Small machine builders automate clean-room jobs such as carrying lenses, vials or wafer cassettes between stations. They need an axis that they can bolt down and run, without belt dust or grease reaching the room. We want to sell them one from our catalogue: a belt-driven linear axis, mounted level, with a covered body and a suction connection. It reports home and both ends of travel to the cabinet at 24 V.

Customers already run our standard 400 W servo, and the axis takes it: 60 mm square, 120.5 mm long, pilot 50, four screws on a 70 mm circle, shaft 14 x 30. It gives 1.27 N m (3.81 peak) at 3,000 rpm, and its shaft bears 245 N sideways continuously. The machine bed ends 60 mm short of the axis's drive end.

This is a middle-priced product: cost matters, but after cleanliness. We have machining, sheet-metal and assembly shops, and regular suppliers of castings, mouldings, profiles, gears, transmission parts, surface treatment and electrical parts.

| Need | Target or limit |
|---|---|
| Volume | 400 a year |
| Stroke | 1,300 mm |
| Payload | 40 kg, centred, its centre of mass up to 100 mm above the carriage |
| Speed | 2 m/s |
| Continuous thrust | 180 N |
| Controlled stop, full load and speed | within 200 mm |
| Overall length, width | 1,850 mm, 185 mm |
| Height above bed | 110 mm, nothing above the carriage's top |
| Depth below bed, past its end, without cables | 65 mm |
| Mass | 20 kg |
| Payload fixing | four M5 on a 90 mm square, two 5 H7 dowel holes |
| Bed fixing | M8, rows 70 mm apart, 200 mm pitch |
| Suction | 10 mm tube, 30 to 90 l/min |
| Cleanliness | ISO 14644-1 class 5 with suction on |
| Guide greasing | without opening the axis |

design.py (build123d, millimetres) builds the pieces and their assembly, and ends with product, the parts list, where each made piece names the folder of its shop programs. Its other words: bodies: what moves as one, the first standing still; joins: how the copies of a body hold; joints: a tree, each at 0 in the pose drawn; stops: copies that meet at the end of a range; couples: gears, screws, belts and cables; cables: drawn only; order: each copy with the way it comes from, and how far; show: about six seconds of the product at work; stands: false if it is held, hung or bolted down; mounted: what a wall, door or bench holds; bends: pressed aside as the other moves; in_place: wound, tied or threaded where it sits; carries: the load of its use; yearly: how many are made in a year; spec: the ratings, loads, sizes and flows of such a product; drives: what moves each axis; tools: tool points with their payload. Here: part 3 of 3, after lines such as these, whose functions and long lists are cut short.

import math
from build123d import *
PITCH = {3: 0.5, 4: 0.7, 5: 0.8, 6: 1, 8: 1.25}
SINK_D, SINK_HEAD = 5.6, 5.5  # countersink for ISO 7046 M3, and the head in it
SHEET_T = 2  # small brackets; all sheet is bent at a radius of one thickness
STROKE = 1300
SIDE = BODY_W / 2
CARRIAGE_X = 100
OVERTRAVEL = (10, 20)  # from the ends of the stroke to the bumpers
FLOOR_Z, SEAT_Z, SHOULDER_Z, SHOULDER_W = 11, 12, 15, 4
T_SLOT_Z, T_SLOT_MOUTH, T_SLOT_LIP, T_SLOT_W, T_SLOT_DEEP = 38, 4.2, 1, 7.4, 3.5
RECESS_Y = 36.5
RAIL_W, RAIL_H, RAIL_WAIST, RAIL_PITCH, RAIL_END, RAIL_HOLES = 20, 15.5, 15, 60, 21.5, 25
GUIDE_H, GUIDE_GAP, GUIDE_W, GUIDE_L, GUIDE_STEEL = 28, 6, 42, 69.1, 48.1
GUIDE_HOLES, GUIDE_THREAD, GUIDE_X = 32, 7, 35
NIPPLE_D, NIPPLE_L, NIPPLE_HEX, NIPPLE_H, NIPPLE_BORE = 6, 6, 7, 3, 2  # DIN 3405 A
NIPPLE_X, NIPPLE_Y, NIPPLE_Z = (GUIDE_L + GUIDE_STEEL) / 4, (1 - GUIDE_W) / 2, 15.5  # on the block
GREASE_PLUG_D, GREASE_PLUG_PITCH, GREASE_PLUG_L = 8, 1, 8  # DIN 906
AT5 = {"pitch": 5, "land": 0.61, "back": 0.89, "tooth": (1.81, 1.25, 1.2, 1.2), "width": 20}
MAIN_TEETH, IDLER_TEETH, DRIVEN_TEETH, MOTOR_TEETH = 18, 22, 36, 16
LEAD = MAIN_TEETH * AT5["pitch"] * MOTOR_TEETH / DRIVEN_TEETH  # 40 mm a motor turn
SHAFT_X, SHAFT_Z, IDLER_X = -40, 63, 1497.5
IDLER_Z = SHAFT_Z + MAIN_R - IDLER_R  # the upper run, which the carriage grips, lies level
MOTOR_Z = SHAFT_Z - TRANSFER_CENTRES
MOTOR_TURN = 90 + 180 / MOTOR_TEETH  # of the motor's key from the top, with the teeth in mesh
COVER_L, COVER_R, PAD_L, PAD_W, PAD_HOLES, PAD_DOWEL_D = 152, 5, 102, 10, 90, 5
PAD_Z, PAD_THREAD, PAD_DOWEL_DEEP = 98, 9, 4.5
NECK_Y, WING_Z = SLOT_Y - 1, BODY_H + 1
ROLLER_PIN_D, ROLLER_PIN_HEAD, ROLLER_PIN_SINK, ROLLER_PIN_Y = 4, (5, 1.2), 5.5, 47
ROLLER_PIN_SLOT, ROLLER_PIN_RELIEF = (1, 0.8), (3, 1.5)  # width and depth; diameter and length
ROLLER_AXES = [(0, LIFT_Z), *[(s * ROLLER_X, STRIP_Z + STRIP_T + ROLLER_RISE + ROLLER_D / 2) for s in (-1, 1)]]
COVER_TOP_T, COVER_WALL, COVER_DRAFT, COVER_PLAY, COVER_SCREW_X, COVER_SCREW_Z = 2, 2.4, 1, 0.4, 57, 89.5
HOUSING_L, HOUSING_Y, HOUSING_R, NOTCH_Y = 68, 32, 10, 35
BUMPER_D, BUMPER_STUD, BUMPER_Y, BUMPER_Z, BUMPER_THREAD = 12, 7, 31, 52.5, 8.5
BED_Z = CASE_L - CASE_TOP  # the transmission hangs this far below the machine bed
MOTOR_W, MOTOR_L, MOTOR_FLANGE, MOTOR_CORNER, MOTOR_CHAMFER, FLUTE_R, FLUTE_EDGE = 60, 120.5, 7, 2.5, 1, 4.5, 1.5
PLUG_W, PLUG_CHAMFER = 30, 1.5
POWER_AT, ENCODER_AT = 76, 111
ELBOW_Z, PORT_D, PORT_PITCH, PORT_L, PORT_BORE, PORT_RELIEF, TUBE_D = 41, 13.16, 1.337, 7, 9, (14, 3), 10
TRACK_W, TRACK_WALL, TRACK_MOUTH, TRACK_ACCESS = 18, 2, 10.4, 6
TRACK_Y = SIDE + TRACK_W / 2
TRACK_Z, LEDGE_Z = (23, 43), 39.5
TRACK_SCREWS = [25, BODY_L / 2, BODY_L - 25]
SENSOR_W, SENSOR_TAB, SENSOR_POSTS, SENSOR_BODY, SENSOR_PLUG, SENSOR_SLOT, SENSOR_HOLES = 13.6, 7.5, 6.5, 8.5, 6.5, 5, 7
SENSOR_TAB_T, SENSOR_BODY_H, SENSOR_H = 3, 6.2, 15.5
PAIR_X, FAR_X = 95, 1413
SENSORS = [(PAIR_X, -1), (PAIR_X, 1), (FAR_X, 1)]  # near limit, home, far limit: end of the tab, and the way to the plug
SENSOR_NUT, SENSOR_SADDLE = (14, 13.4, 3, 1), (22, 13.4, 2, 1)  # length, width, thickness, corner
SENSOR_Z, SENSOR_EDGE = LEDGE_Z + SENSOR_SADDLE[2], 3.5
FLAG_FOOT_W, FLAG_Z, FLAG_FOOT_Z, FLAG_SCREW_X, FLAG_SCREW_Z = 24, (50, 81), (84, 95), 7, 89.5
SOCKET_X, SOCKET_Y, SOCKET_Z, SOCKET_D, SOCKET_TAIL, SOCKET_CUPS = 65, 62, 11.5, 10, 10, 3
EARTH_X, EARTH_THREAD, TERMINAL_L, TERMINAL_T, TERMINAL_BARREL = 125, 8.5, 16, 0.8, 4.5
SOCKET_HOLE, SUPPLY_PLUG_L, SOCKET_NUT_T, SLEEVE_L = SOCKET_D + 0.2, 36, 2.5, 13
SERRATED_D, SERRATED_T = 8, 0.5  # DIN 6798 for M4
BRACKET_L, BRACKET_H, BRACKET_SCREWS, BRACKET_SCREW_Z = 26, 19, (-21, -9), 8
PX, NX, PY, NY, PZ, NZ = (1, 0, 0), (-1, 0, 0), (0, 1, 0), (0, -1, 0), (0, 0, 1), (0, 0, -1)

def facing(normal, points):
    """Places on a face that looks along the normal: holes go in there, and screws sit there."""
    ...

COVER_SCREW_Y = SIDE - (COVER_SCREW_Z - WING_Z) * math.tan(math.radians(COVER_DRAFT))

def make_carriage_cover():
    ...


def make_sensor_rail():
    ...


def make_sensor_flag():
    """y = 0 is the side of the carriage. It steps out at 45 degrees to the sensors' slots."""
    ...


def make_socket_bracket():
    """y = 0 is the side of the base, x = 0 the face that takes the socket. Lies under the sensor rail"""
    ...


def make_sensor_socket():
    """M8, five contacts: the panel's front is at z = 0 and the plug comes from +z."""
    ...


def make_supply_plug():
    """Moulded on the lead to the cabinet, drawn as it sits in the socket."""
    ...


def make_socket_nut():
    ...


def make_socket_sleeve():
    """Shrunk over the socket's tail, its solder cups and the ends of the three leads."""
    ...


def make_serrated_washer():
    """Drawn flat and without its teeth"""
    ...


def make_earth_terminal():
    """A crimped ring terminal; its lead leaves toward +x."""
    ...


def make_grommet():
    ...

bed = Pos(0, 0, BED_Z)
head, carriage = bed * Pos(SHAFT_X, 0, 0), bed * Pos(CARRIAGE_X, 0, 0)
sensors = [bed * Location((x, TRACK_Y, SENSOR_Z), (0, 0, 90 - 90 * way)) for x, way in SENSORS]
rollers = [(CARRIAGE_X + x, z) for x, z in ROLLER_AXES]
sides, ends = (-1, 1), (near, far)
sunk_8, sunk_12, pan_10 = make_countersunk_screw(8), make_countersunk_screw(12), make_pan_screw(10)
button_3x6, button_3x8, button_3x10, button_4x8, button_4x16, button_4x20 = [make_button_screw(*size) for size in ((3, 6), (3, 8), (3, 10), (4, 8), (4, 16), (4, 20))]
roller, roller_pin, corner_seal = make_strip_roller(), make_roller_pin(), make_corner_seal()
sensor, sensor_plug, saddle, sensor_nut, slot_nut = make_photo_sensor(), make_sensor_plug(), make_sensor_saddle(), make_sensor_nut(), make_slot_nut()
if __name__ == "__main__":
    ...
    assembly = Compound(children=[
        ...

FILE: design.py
        *[bed * place * roller_pin for x, z in rollers for s in sides for place in facing((0, s, 0), [(x, s * ROLLER_PIN_Y, z)])],  # Roller pin
        bed * Pos(CARRIAGE_X, 0, WING_Z) * make_carriage_cover(),  # Carriage cover-1
        *[carriage * place * sunk_8 for t in sides for place in facing((0, t, 0), [(s * COVER_SCREW_X, t * COVER_SCREW_Y, COVER_SCREW_Z) for s in sides])],  # Carriage cover screw
        bed * Pos(CARRIAGE_X, SIDE, 0) * make_sensor_flag(),  # Sensor flag-1
        *[carriage * place * button_3x8 for place in facing(PY, [(s * FLAG_SCREW_X, SIDE + SHEET_T, FLAG_SCREW_Z) for s in sides])],  # Flag screw

        bed * Pos(0, TRACK_Y, 0) * make_sensor_rail(),  # Sensor rail-1
        *[bed * Plane((x, SIDE - T_SLOT_LIP, T_SLOT_Z), x_dir=PX, z_dir=PY).location * slot_nut for x in TRACK_SCREWS],  # Slot nut
        *[bed * place * button_3x6 for place in facing(PY, [(x, SIDE + TRACK_WALL, T_SLOT_Z) for x in TRACK_SCREWS])],  # Sensor rail screw
        *[place * sensor for place in sensors],  # Photo sensor
        *[place * sensor_plug for place in sensors],  # Sensor plug
        *[place * Pos(SENSOR_TAB / 2, 0, -SENSOR_SADDLE[2]) * saddle for place in sensors],  # Sensor saddle
        *[place * Pos(SENSOR_TAB / 2, 0, -SENSOR_SADDLE[2] - TRACK_WALL - SENSOR_NUT[2]) * sensor_nut for place in sensors],  # Sensor nut
        *[place * Pos(SENSOR_TAB / 2, s * SENSOR_HOLES / 2, SENSOR_TAB_T) * pan_10 for place in sensors for s in sides],  # Sensor screw
        bed * Pos(PAIR_X, TRACK_Y, TRACK_Z[0]) * make_grommet(),  # Grommet-1
        bed * Pos(SOCKET_X, SIDE, SOCKET_Z) * make_socket_bracket(),  # Socket bracket-1
        *[bed * place * button_3x8 for place in facing(PY, [(SOCKET_X + x, SIDE + SHEET_T, BRACKET_SCREW_Z) for x in BRACKET_SCREWS])],  # Bracket screw
        bed * Location((SOCKET_X, SOCKET_Y, SOCKET_Z), (0, -90, 0)) * make_sensor_socket(),  # Sensor socket-1
        bed * Location((SOCKET_X + SHEET_T, SOCKET_Y, SOCKET_Z), (0, 90, 0)) * make_socket_nut(),  # Socket nut-1
        bed * Location((SOCKET_X + SHEET_T + SOCKET_NUT_T + 0.5, SOCKET_Y, SOCKET_Z), (0, 90, 0)) * make_socket_sleeve(),  # Socket sleeve-1
        bed * Location((SOCKET_X, SOCKET_Y, SOCKET_Z), (0, -90, 0)) * make_supply_plug(),  # Supply plug-1
        bed * Location((EARTH_X, SIDE, BRACKET_SCREW_Z), (-90, 0, 0)) * make_serrated_washer(),  # Serrated washer-1
        bed * Location((EARTH_X, SIDE + SERRATED_T, BRACKET_SCREW_Z), (-90, 0, 0)) * make_earth_terminal(),  # Earth terminal-1
        bed * Location((EARTH_X, SIDE + SERRATED_T + TERMINAL_T, BRACKET_SCREW_Z), (-90, 0, 0)) * button_4x8,  # Earth screw-1
    ])


# ---------------------------------------------------------------- the product

def copies(name, first, last=None):
    return [f"{name}-{k}" for k in (range(first, last + 1) if last else range(1, first + 1))]


def on_bed(x, y, z):
    return [x, y, BED_Z + z]


def made(name, material, finish, **more):
    return {name: {"folder": name.lower().replace(" ", "_"), "material": material, "finish": finish, **more}}


def bought(size, *names, **more):
    return {name: {"bought": size, **more} for name in names}


def stainless(size, *names):
    return bought(size, *names, finish="stainless steel")


def thread(male, d, start, end, pitch=None):
    return {"male": male, "d": d, "pitch": pitch or PITCH[d], "from": list(start), "to": list(end)}


def sunk_screws(length, *names):
    return bought(f"countersunk screw ISO 7046 M3x{length}", *names, material="stainless steel A2", finish="stainless steel", grams=0.06 * length,
                  threads=[thread(True, 3, (0, 0, 1.5 - SINK_D / 2), (0, 0, -length))])


def put(names, way=None, travel=30):
    step = {"put": [names] if isinstance(names, str) else names}
    return {**step, "from": list(way), "travel": travel} if way else step


def bearing(name, k):
    return [f"{name} bearing inner-{k}", f"{name} bearing outer-{k}"]


def roller_steps(k):
    return [{"group": f"roller {k}", "steps": [put(f"Strip roller-{k}"), put(bearing("Roller", 2 * k - 1), NY, 10), put(bearing("Roller", 2 * k), PY, 10)]},
            put(f"@roller {k}", PZ), put(f"Roller pin-{2 * k - 1}", NY), put(f"Roller pin-{2 * k}", PY)]


def sensor_lead(k, offset):
    """From a sensor's plug down into the rail, along it, and through the grommet to the socket."""
    x, way = SENSORS[k]
    plug, bend, run_z = x + way * (SENSOR_TAB + SENSOR_POSTS + SENSOR_BODY + SENSOR_PLUG / 2), 7.5, LEDGE_Z - 7.5
    back, drop = [-way, 0, 0], (PAIR_X + offset[0], TRACK_Y + offset[1])
    points = [([plug, drop[1], SENSOR_Z], list(NZ)), ([plug, drop[1], LEDGE_Z], list(NZ)), ([plug - way * bend, drop[1], run_z], back)]
    if x == FAR_X:  # the long lead lies under the outer ledge
        ledge = TRACK_Y + TRACK_W / 2 - TRACK_WALL - 1.3
        points += [([along, ledge, run_z], back) for along in (x - 5, (x + PAIR_X) / 2, PAIR_X + 30)]
    cup_z = SOCKET_Z - offset[0]
    points += [([drop[0] + way * bend, drop[1], run_z], back), ([*drop, run_z - bend], list(NZ)), ([*drop, cup_z + bend], list(NZ)), ([drop[0] - bend, drop[1], cup_z], list(NX)),
               ([SOCKET_X + SOCKET_TAIL + SOCKET_CUPS, SOCKET_Y + offset[1], cup_z], list(NX))]
    return {"d": 2.4, "finish": "grey plastic", "through": [["frame", on_bed(*point), heading] for point, heading in points]}


def motor_lead(behind, d):
    """The start of the lead from a motor plug to the cabinet."""
    start = on_bed(SHAFT_X + MOTOR_W / 2 + 6, HOUSING_Y - behind, MOTOR_Z - PLUG_W / 2)
    return {"d": d, "finish": "black rubber", "through": [["frame", start, list(NZ)], ["frame", [*start[:2], d / 2], list(NZ)]]}


def side_lead(start, way, d, finish):
    """The start of a lead to the cabinet: it leaves along the base and turns down."""
    x, y, z = on_bed(*start)
    bend = 3.5 * d
    points = [([x, y, z], way), ([x + way[0] * bend, y, z - bend], NZ), ([x + way[0] * bend, y, d / 2], NZ)]
    return {"d": d, "finish": finish, "through": [["frame", point, list(heading)] for point, heading in points]}


SHELL, INSIDE, STEEL = "#bebeb4 anodised aluminium", "anodised aluminium", "bright steel"
PROFILE, PLATE, STAINLESS = "aluminium 6063-T6", "aluminium 6061-T6", "stainless steel 304"
GUIDE = "profile rail 20 x 15.5, 1483 long, with two low ball blocks, 10.3 kN each, light preload, clean grease"
SERVO = "AC servo motor 400 W 220 V, 60 frame, 1.27 N m at 3000 rpm, 17-bit encoder, with its two plugs"
SENSOR = "slotted photo sensor 5 mm, 24 V 35 mA, NPN, with plug-in lead"
ELBOW = "push-in elbow G1/4, 10 mm tube"
SOCKET = "circular connector M8 B, 5 pins, panel, 30 V, 3 A"
MOTOR_NM, MOTOR_PEAK_NM, MOTOR_RPM, EFFICIENCY, PAYLOAD_KG, BELT_N = 1.27, 3.81, 3000, 0.9, 40, 550
THRUST = [round(torque * 2000 * math.pi / LEAD * EFFICIENCY) for torque in (MOTOR_NM, MOTOR_PEAK_NM)]

product = {
    "name": "Cleanroom belt-driven linear axis, 1300 mm stroke",
    "yearly": 400,
    "pieces": {
        **made("Base", PROFILE, SHELL),
        **made("Side cover", PROFILE, SHELL),
        **made("Sensor rail", PROFILE, SHELL),
        **made("Sealing strip", "stainless steel 430", "#bebeb4 stainless steel", flexible=True),  # rolled hard, 700 MPa; the rollers bend it to 170
        **made("Strip clamp", STAINLESS, "#bebeb4 stainless steel"),
        **made("Drive end block", PLATE, SHELL),
        **made("Idler end block", PLATE, SHELL),
        **made("Drive end cap", PLATE, SHELL),
        **made("Idler end cap", PLATE, SHELL),
        **made("Pulley housing", PLATE, SHELL),
        **made("Bearing cover", PLATE, SHELL),
        **made("Bearing cap", PLATE, "aluminium"),
        **made("Drive shaft", "steel C45", "nickel"),
        **made("Shaft spacer", PLATE, "aluminium"),
        **made("Drive pulley", PLATE, INSIDE, set=True),

        **made("Idler pulley", PLATE, INSIDE, set=True),
        **made("Pulley flange", PLATE, "aluminium"),
        **made("Idler flange", PLATE, "aluminium"),
        **made("Driven pulley", PLATE, INSIDE),
        **made("Motor pulley", PLATE, INSIDE, set=True),
        **made("Motor pulley hub", PLATE, "aluminium"),
        **made("Motor pulley flange", PLATE, "aluminium"),
        **made("Transmission plate", PLATE, SHELL),
        **made("Motor plate", "mild steel S235", "zinc steel"),
        **made("Jack post", "stainless steel 303", "stainless steel"),
        **made("Transmission cover", "aluminium 5052-H32", SHELL),
        **made("Idler carrier", PLATE, INSIDE),
        **made("Idler pin", "stainless steel 303", "stainless steel"),
        **made("Idler bush", "stainless steel 303", "stainless steel"),
        **made("Carriage", PROFILE, SHELL, threads=[thread(False, ROLLER_PIN_D, (x, s * ROLLER_PIN_Y, z), (x, s * RECESS_Y, z)) for x, z in ROLLER_AXES for s in (-1, 1)]),
        **made("Carriage cover", "ABS", "#bebeb4 plastic"),
        **made("Belt clamp", PLATE, INSIDE),
        **made("Belt clamp plate", PLATE, INSIDE),
        **made("Strip roller", "acetal (POM)", "white plastic"),
        **made("Roller pin", "stainless steel 303", "stainless steel", threads=[thread(True, ROLLER_PIN_D, (0, 0, -ROLLER_PIN_RELIEF[1]), (0, 0, RECESS_Y - ROLLER_PIN_Y - 1))]),
        **made("Sensor flag", STAINLESS, "#bebeb4 stainless steel"),
        **made("Sensor nut", STAINLESS, "stainless steel"),
        **made("Socket bracket", STAINLESS, "stainless steel"),
        **made("Sensor saddle", STAINLESS, "stainless steel"),
        **made("Slot nut", STAINLESS, "stainless steel"),
        **bought(GUIDE, "Guide rail", material="bearing steel", finish="ground steel", grams=3085),
        **bought(GUIDE, "Ball block", material="bearing steel", finish="ground steel", grams=240,
                 threads=[thread(False, 5, (s * GUIDE_HOLES / 2, t * GUIDE_HOLES / 2, GUIDE_H), (s * GUIDE_HOLES / 2, t * GUIDE_HOLES / 2, GUIDE_H - GUIDE_THREAD)) for s in (-1, 1) for t in (-1, 1)]
                 + [thread(False, NIPPLE_D, (NIPPLE_X, NIPPLE_Y, NIPPLE_Z), (NIPPLE_X, NIPPLE_Y + NIPPLE_L + 1.5, NIPPLE_Z))]),
        **bought("funnel grease nipple DIN 3405 A M6", "Grease nipple", material="free-cutting steel 11SMnPb30", finish="zinc steel", grams=2,
                 threads=[thread(True, NIPPLE_D, (0, 0, 0), (0, 0, -NIPPLE_L))]),
        **bought("taper screw plug DIN906 M8x1, stainless steel, hexagon socket 4", "Grease plug", material="stainless steel A2", finish="stainless steel", grams=2.5,
                 threads=[{**thread(True, GREASE_PLUG_D, (0, 0, 0), (0, 0, -GREASE_PLUG_L), GREASE_PLUG_PITCH), "taper": "1:16"}]),
        **bought(SERVO, "Servo motor", material="aluminium", finish="#bebeb4 paint", grams=1200),
        **bought(SERVO, "Motor shaft", material="steel C45", finish=STEEL, grams=70),
        **bought(SERVO, "Power plug", "Encoder plug", material="PBT-GF30 V0", finish="#e6e6e0 plastic", grams=15),
        **bought("timing belt AT5, 20 wide, open, 3160 long, polyurethane with steel cords", "Main belt", material="rubber", finish="white rubber", grams=210, flexible=True),
        **bought("timing belt round-tooth 5 mm, 20 wide, endless, 305 long, 61 teeth", "Transfer belt", material="rubber", finish="black rubber", grams=24, flexible=True),
        **bought(SENSOR, "Photo sensor", material="PBT-GF30", finish="#bebeb4 plastic", grams=3),
        **bought(SENSOR, "Sensor plug", material="PA6", finish="black plastic", grams=1),
        **bought(SOCKET, "Sensor socket", material="brass, nickel plated", finish="nickel", grams=8,
                 threads=[thread(True, SOCKET_D, (0, 0, 0), (0, 0, -SOCKET_TAIL), 0.75), thread(False, 8, (0, 0, 4), (0, 0, -3), 1)]),
        **bought(SOCKET, "Socket nut", material="brass, nickel plated", finish="nickel", grams=1.5, threads=[thread(False, SOCKET_D, (0, 0, 0), (0, 0, SOCKET_NUT_T), 0.75)]),
        **bought("adhesive-lined heat-shrink sleeve 12 mm, 3:1", "Socket sleeve", material="TPE", finish="black rubber", grams=0.3),
        **bought("cable plug M8 B, 5 pins, 30 V, 3 A, on a 3 m lead", "Supply plug", material="TPU, nickel-plated brass nut", finish="black plastic", grams=7, threads=[thread(True, 8, (0, 0, 4), (0, 0, -2), 1)]),
        **bought("crimped ring terminal M4 for 1.5 mm2, protective earth", "Earth terminal", material="copper", finish="tinned steel", grams=1),
        **bought("serrated lock washer DIN 6798 A 4.3", "Serrated washer", material="stainless steel A2", finish="stainless steel", grams=0.1),
        **bought(ELBOW, "Suction elbow", material="PBT, nickel-plated brass stud", finish="#d2d2ca plastic", grams=32, threads=[thread(True, PORT_D, (0, 0, 0), (0, 0, -PORT_L), PORT_PITCH)]),
        **bought("urethane bumper 12 x 20, 95 Shore A, with stud M4 x 7", "Bumper", material="TPU", finish="#c8963c rubber", grams=4, threads=[thread(True, 4, (0, 0, 0), (0, 0, -BUMPER_STUD))]),
        **bought("rubber sealing cord 2 mm, 40 Shore A, 1500 long", "Packing", material="rubber NBR", finish="black rubber", grams=6),
        **bought("self-adhesive closed-cell foam tape 3 x 2, 425 long", "Gasket", material="foam", finish="black rubber", grams=0.5),
        **bought("neutral-cure silicone sealant, clean grade", "Corner seal", material="silicone", finish="#bebeb4 plastic", grams=1.5),
        **bought("self-adhesive magnetic tape 5.5 x 1, 1525 long", "Magnetic tape", material="ferrite-filled rubber", finish="dark brown rubber", grams=31),
        **bought("oval rubber grommet 18 x 8, for a slot 20 x 10 in a 2 mm wall", "Grommet", material="rubber", finish="black rubber", grams=0.6),
        **bought("parallel key DIN6885 A 5 x 5 x 16, steel C45", "Drive key", material="steel C45", finish=STEEL, grams=2.93),
        **bought("parallel key DIN6885 A 5 x 5 x 10, steel C45", "Motor key", material="steel C45", finish=STEEL, grams=1.75),
        **bought("parallel key DIN6885 A 4 x 4 x 16, steel C45", "Driven key", material="steel C45", finish=STEEL, grams=1.9),
        **bought("shaft circlip DIN 471 12 x 1, groove 11.5 x 1.1", "Circlip", material="spring steel", finish="blackened spring steel", grams=0.5),
        **bought("BEARING 6001", "Shaft bearing inner", "Shaft bearing outer"),
        **bought("BEARING 6000", "Idler bearing inner", "Idler bearing outer"),
        **bought("BEARING 683", "Roller bearing inner", "Roller bearing outer"),
        **bought("ISO2338 4x10", "End dowel", "Housing dowel", "Plate dowel"),
        **bought("ISO2338 4x8", "Slide pin"),
        **stainless("ISO4762 M5x10", "Foot screw"),
        **stainless("ISO4762 M5x12", "Plate screw"),
        **stainless("ISO4762 M5x16", "Rail screw"),
        **stainless("ISO4762 M5x20", "End screw"),
        **stainless("ISO4762 M5x22", "Motor screw"),
        **stainless("ISO4762 M5x25", "Trunk screw"),
        **stainless("ISO4762 M4x12", "Bearing cover screw"),
        **stainless("ISO4762 M4x14", "Hub screw"),
        **stainless("ISO4762 M4x20", "Housing screw"),
        **stainless("ISO7380 M3x6", "Sensor rail screw"),
        **stainless("ISO7380 M3x8", "Flag screw", "Bracket screw"),
        **stainless("ISO7380 M3x10", "Roof screw"),
        **stainless("ISO7380 M4x8", "Strip screw", "Earth screw"),
        **stainless("ISO7380 M4x16", "Tension screw"),
        **stainless("ISO7380 M4x20", "Belt clamp screw"),
        **stainless("ISO7045 M3x10", "Sensor screw"),
        **stainless("ISO4026 M3x3", "Pulley screw"),
        **stainless("ISO4026 M3x16", "Jack screw"),
        **stainless("ISO4026 M4x6", "Set screw"),
        **stainless("ISO4026 M5x8", "Lock screw"),
        **sunk_screws(8, "Skirt screw", "Transmission cover screw", "Carriage cover screw"),
        **sunk_screws(12, "Cap screw"),
    },
    "bodies": {
        "frame": ["Base-1"],
        "carriage": ["Carriage-1", "Carriage cover-1", "Sensor flag-1", *copies("Ball block", 2), *copies("Foot screw", 4), *copies("Trunk screw", 4), *copies("Belt clamp", 2),
                     *copies("Belt clamp plate", 2), *copies("Belt clamp screw", 8), *copies("Roller pin", 6), *copies("Roller bearing inner", 6),
                     *copies("Carriage cover screw", 4), *copies("Flag screw", 2), *copies("Grease nipple", 2)],
        "drive shaft": ["Drive shaft-1", "Drive pulley-1", "Drive key-1", "Pulley screw-1", *copies("Pulley flange", 2), *copies("Shaft bearing inner", 2), "Shaft spacer-1", "Driven key-1",
                        "Driven pulley-1", "Set screw-1", "Circlip-1"],
        "rotor": ["Motor shaft-1", "Motor pulley-1", "Motor pulley hub-1", "Motor pulley flange-1", "Motor key-1", "Hub screw-1"],
        "idler": ["Idler pulley-1", *copies("Idler flange", 2), *copies("Idler bearing outer", 2)],
        **{f"roller {k}": [f"Strip roller-{k}", *copies("Roller bearing outer", 2 * k - 1, 2 * k)] for k in (1, 2, 3)},
    },
    "joins": [
        *[[f"Magnetic tape-{k}", f"Side cover-{k}", "glue"] for k in (1, 2)],
        *[[dowel_pin, "Base-1", "press"] for dowel_pin in copies("End dowel", 4)],
        *[[dowel_pin, "Pulley housing-1", "press"] for dowel_pin in [*copies("Housing dowel", 2), "Plate dowel-1"]],
        *[[ring, "Drive shaft-1", "press"] for ring in copies("Shaft bearing inner", 2)],
        *[[ring, "Idler pulley-1", "press"] for ring in copies("Idler bearing outer", 2)],
        *[["Drive pulley-1", ring, "stake"] for ring in copies("Pulley flange", 2)],
        *[["Idler pulley-1", ring, "stake"] for ring in copies("Idler flange", 2)],
        ["Motor pulley-1", "Motor pulley flange-1", "stake"],
        ["Motor pulley hub-1", "Motor pulley-1", "clamp"],
        ["Motor pulley-1", "Motor shaft-1", "clamp"],
        ["Jack post-1", "Transmission plate-1", "press"],
        *[[dowel_pin, "Motor plate-1", "press"] for dowel_pin in copies("Slide pin", 2)],
        *[[f"Roller bearing outer-{k}", f"Strip roller-{(k + 1) // 2}", "press"] for k in range(1, 7)],
        *[[f"Idler bush-{k}", f"Idler bearing inner-{k}", "press"] for k in (1, 2)],
        *[[bead, "Transmission cover-1", "glue"] for bead in copies("Corner seal", 2)],
        ["Gasket-1", "Transmission plate-1", "glue"],
        ["Socket sleeve-1", "Sensor socket-1", "glue"],
        ["Circlip-1", "Drive shaft-1", "snap"],
    ],
    "joints": [
        {"name": "travel", "type": "slide", "on": "frame", "moves": "carriage", "at": on_bed(CARRIAGE_X, 0, SEAT_Z + RAIL_H), "axis": PX, "range": [-OVERTRAVEL[0], STROKE + OVERTRAVEL[1]]},
        {"name": "drive shaft", "type": "hinge", "on": "frame", "moves": "drive shaft", "at": on_bed(SHAFT_X, 0, SHAFT_Z), "axis": PY},
        {"name": "rotor", "type": "hinge", "on": "frame", "moves": "rotor", "at": on_bed(SHAFT_X, HOUSING_Y, MOTOR_Z), "axis": PY},
        {"name": "idler", "type": "hinge", "on": "frame", "moves": "idler", "at": on_bed(IDLER_X, 0, IDLER_Z), "axis": PY},
        *[{"name": f"roller {k}", "type": "hinge", "on": "carriage", "moves": f"roller {k}", "at": on_bed(CARRIAGE_X + x, 0, z), "axis": PY} for k, (x, z) in enumerate(ROLLER_AXES, 1)],
    ],
    "stops": [
        {"joint": "travel", "at": -OVERTRAVEL[0], "between": ["Carriage-1", "Bumper-1"]},
        {"joint": "travel", "at": STROKE + OVERTRAVEL[1], "between": ["Carriage-1", "Bumper-3"]},
    ],
    "couples": [
        # The motor drives the carriage; the couples are listed from the carriage back to the motor
        {"follows": "drive shaft", "drive": "travel", "ratio": 360 / (MAIN_TEETH * AT5["pitch"]), "between": ["Drive pulley-1", "Belt clamp-1"], "belt": "Main belt-1"},
        {"follows": "idler", "drive": "drive shaft", "ratio": MAIN_TEETH / IDLER_TEETH, "between": ["Idler pulley-1", "Drive pulley-1"], "belt": "Main belt-1"},
        {"follows": "rotor", "drive": "drive shaft", "ratio": DRIVEN_TEETH / MOTOR_TEETH, "between": ["Motor pulley-1", "Driven pulley-1"], "belt": "Transfer belt-1"},
        *[{"follows": f"roller {k}", "drive": "travel", "between": [f"Strip roller-{k}", "Sealing strip-1"], "friction": True} for k in (1, 2, 3)],
    ],
    "bends": [["Sealing strip-1", roller_name] for roller_name in copies("Strip roller", 3)],
    "drives": [{"joint": "travel", "by": ["Servo motor-1", "Motor shaft-1"], "rated": THRUST[0], "peak": THRUST[1], "speed": LEAD * MOTOR_RPM / 60, "brake": False}],
    "tools": [{"on": "Carriage-1", "at": on_bed(CARRIAGE_X, 0, PAD_Z), "payload_kg": PAYLOAD_KG}],
    "carries": [{"on": ["Carriage-1"], "newtons": 10 * PAYLOAD_KG}],
    # Supply and leads. The servo drive with its 6 A breaker and braking resistor, the 24 V supply with its 0.5 A fuse, and the stop button with its
    # safety relay are in the cabinet. The leads to it are drawn only as far as the floor, and the suction tube is the user's
    #   Stop button: two channels. The drive brakes at peak torque (0.16 s and 156 mm from 2 m/s with the full load), and after 0.3 s the relay opens its
    #   safe torque off (stop category 1). On a trip or a loss of power, the drive's dynamic brake shorts the motor's windings.
    #   Motor: 220 V three-phase from the drive, 2.8 A rated, 8.4 A peak; 4 x 0.75 mm2 with earth to the power plug. The drive trips on overload.
    #   Encoder: 5 V, 0.1 A and serial data from the drive; shielded lead to the encoder plug. There is no brake.
    #   Sensors: 24 V, 3 x 35 mA, from the M8 socket (1 +24 V, 3 0 V, 2 near limit, 4 home, 5 far limit), each by a lead of 3 x 0.14 mm2.
    #   The limits are closed until the flag enters, and go to the drive's overtravel inputs; home goes to its homing input. Until it is homed, the axis
    #   moves at 100 mm/s at most, and the limits stop it short of the bumpers; after that, the drive's software limits brake it within the stroke.
    #   Earth: 1.5 mm2 from the cabinet to a screw of its own in the base; its washer cuts through the anodising.
    "cables": [sensor_lead(0, (-1.3, -0.8)), sensor_lead(1, (1.3, -0.8)), sensor_lead(2, (0, 1.5)),
               motor_lead(POWER_AT, 6.5), motor_lead(ENCODER_AT, 6), side_lead((SOCKET_X - SUPPLY_PLUG_L, SOCKET_Y, SOCKET_Z), NX, 4.6, "black rubber"),
               side_lead((EARTH_X + TERMINAL_L, SIDE + SERRATED_T + TERMINAL_BARREL / 2, BRACKET_SCREW_Z), PX, 3, "green plastic")],
    # The screws go in with a low-outgassing thread lock, which also seals the holes through the base; it is not drawn
    # The four of the carriage cover go in dry, with a nylon patch on the thread, at 0.1 N m: liquid lock cracks ABS
    "order": [
        put("Base-1"),
        put(copies("Slot nut", 2), NX, 800), put("Slot nut-3", PX),
        put("Guide rail-1", PZ, 60), put(copies("Rail screw", RAIL_HOLES), PZ, 70),
        *[{"group": f"block {k}", "steps": [put(f"Ball block-{k}"), put(f"Grease nipple-{k}", NY, 10)]} for k in (1, 2)],
        put("@block 2", NX, 180), put("@block 1", NX, 110), put(copies("Grease plug", 2), NY, 15),
        put("Carriage-1", PZ), put(copies("Foot screw", 4) + copies("Trunk screw", 4), PZ, 70),
        put(copies("End dowel", 2), NX), put(copies("End dowel", 3, 4), PX),
        {"group": "drive end", "steps": [
            put("Pulley housing-1"), put(copies("Housing dowel", 2), PX),
            put("Drive end block-1", PX), put(copies("Housing screw", 4), PX), put(copies("Bumper", 2), PX)]},
        put("@drive end", NX, 40), put(copies("End screw", 4), NX, 100),
        put("Drive end cap-1", NX, 90), put(copies("Cap screw", 4), NX, 90),
        {"group": "drive pulley", "steps": [put("Drive pulley-1"), put("Pulley flange-1", NY, 10), put("Pulley flange-2", PY, 10)]},
        {"group": "drive shaft", "steps": [
            put("Drive shaft-1"), put("Drive key-1", NX, 10), put("@drive pulley", NY, 40), put("Pulley screw-1", NX, 15),
            put(bearing("Shaft", 1), NY, 15), put(bearing("Shaft", 2), PY, 55)]},
        put("@drive shaft", NY, 110), put("Bearing cover-1", NY), put(copies("Bearing cover screw", 4), NY),
        # Each bush is pressed into its bearing with the inner ring on the anvil; the bearing then goes into the pulley by its outer ring
        *[{"group": f"idler bearing {k}", "steps": [put(bearing("Idler", k)), put(f"Idler bush-{k}", way, 10)]} for k, way in ((1, NY), (2, PY))],
        {"group": "idler pulley", "steps": [
            put("Idler pulley-1"), put("Idler flange-1", NY, 10), put("Idler flange-2", PY, 10), put("@idler bearing 1", NY, 10), put("@idler bearing 2", PY, 10)]},
        {"group": "idler", "steps": [
            put("Idler carrier-1"), put("@idler pulley", NX, 40), put("Idler pin-1", PY, 50), put(copies("Set screw", 2, 3), PZ, 15)]},
        {"group": "idler end", "steps": [put("Idler end block-1"), put("@idler", NX, 40), put(copies("Bumper", 3, 4), NX)]},
        put("@idler end", PX, 60), put(copies("End screw", 5, 8), PX),
        put(copies("Belt clamp", 2), PZ, 40), {"put": ["Main belt-1"], "in_place": "threaded"},
        put(copies("Belt clamp plate", 2), PZ), put(copies("Belt clamp screw", 8), PZ, 50),
        put("Idler end cap-1", PX), put(copies("Cap screw", 5, 8), PX), put(copies("Tension screw", 2), PX), put("Lock screw-1", PX, 15), put("Suction elbow-1", PX),
        {"group": "plate", "steps": [put("Transmission plate-1"), put("Jack post-1", PY, 15)]},
        put("Plate dowel-1", PY), put("Bearing cap-1", PY, 50), put("@plate", PY, 50), put(copies("Plate screw", 4), PY, 50),
        put("Shaft spacer-1", PY, 50), put("Driven key-1", NX, 40),
        {"group": "motor pulley", "steps": [put("Motor pulley-1"), put("Motor pulley hub-1", NY, 15), put("Motor pulley flange-1", PY, 10)]},
        {"group": "motor", "steps": [
            put(["Servo motor-1", "Motor shaft-1", "Power plug-1", "Encoder plug-1"]),
            put("Motor key-1", (math.sin(math.radians(MOTOR_TURN)), 0, math.cos(math.radians(MOTOR_TURN))), 10), put("@motor pulley", PY), put("Hub screw-1", NZ, 25)]},
        {"group": "motor plate", "steps": [put("Motor plate-1"), put(copies("Slide pin", 2), PY, 15)]},
        # The motor goes in at the top of its slots, with its screws snug. The belt is hung over the motor pulley and the bare drive shaft, and the driven
        # pulley slides into its loop. The jack screw tensions it, and then the motor's screws are tightened; all is drawn where it ends up
        put("@motor plate", PY, 10), put("@motor", NY, 50), put(copies("Motor screw", 4), NY, 150), {"put": ["Transfer belt-1"], "in_place": "threaded"},
        put("Driven pulley-1", PY, 40), put("Set screw-1", NX, 40), put("Circlip-1", PY, 10), put("Jack screw-1", PZ, 20),
        {"put": ["Gasket-1"], "in_place": "wound"},
        {"group": "case", "steps": [put("Transmission cover-1"), {"put": copies("Corner seal", 2), "in_place": "poured"}]},
        put("@case", PY, 55), put(copies("Transmission cover screw", 2), NX, 15), put(copies("Transmission cover screw", 3, 4), PX, 15),
        put("Packing-1", NY, 10), put("Packing-2", PY, 10),
        *[step for k, way in ((1, NY), (2, PY)) for step in (
            {"group": f"side {k}", "steps": [put(f"Side cover-{k}"), put(f"Magnetic tape-{k}", PZ, 10)]},
            put(f"@side {k}", way), put(copies("Skirt screw", 5 * k - 4, 5 * k), way, 15))],
        put(copies("Roof screw", 4), PZ),
        *roller_steps(1), put("Sealing strip-1", PZ), put(copies("Strip clamp", 2), PZ), put(copies("Strip screw", 4), PZ), *roller_steps(2), *roller_steps(3),
        put("Carriage cover-1", PZ), put(copies("Carriage cover screw", 2), NY, 15), put(copies("Carriage cover screw", 3, 4), PY, 15),
        put("Serrated washer-1", PY), put("Earth terminal-1", PY), put("Earth screw-1", PY),
        {"group": "sensors", "steps": [
            put("Sensor rail-1"), put("Grommet-1", NZ, 10), put("Sensor nut-2", NX, 110), put("Sensor nut-1", NX, 110), put("Sensor nut-3", PX, 120),
            put(copies("Sensor saddle", 3), PZ, 15), *[put(name, PZ, 15) for name in copies("Photo sensor", 3)], put(copies("Sensor screw", 6), PZ)]},
        put("@sensors", PY), put(copies("Sensor rail screw", 3), PY),
        # The harness is made and tested on the bench: the three leads' +24 V cores are crimped to one tail and their 0 V cores to another, so that each cup
        # takes one wire, and the sleeve is shrunk on last. Its plugs pass through the grommet and go onto the sensors; it comes off again in one piece.
        {"group": "harness", "steps": [put("Socket bracket-1"), put("Sensor socket-1", NX, 45), put("Socket nut-1", PX, 20), put("Socket sleeve-1", PX, 15)]},
        put("@harness", PY), put(copies("Bracket screw", 2), PY), *[put(f"Sensor plug-{k}", (way, 0, 0), 8) for k, (_, way) in enumerate(SENSORS, 1)],
        put("Supply plug-1", NX, 10), put("Sensor flag-1", PZ, 50), put(copies("Flag screw", 2), PY, 15),
    ],
    "show": [
        {"move": {"travel": STROKE}, "seconds": 1.6},
        {"move": {"travel": 0.35 * STROKE}, "seconds": 1.2},
        {"move": {"travel": 0.75 * STROKE}, "seconds": 1.0},
        {"move": {"travel": 0.55 * STROKE}, "seconds": 0.8},
        {"move": {"travel": 0}, "seconds": 1.4},
    ],
    "stands": False,
    "mounted": ["Base-1"],  # on a bed that ends 60 mm short of the drive end, so that the motor's plugs come off
    "spec": {
        "grams": 15000,
        "size": [1640, 167, None],
        "loads": [{"on": "Carriage-1", "newtons": THRUST[1], "way": PX}, {"joint": "drive shaft", "newton_metres": MOTOR_PEAK_NM * DRIVEN_TEETH / MOTOR_TEETH},
                  *[{"on": wheel, "newtons": 2 * BELT_N + THRUST[1], "way": way} for wheel, way in (("Drive pulley-1", PX), ("Idler pulley-1", NX))]],
        "mates": [["Carriage-1", f"holes {PAD_HOLES}"], ["Idler end cap-1", "G1/4"], ["Base-1", "M8"]],
    },
}
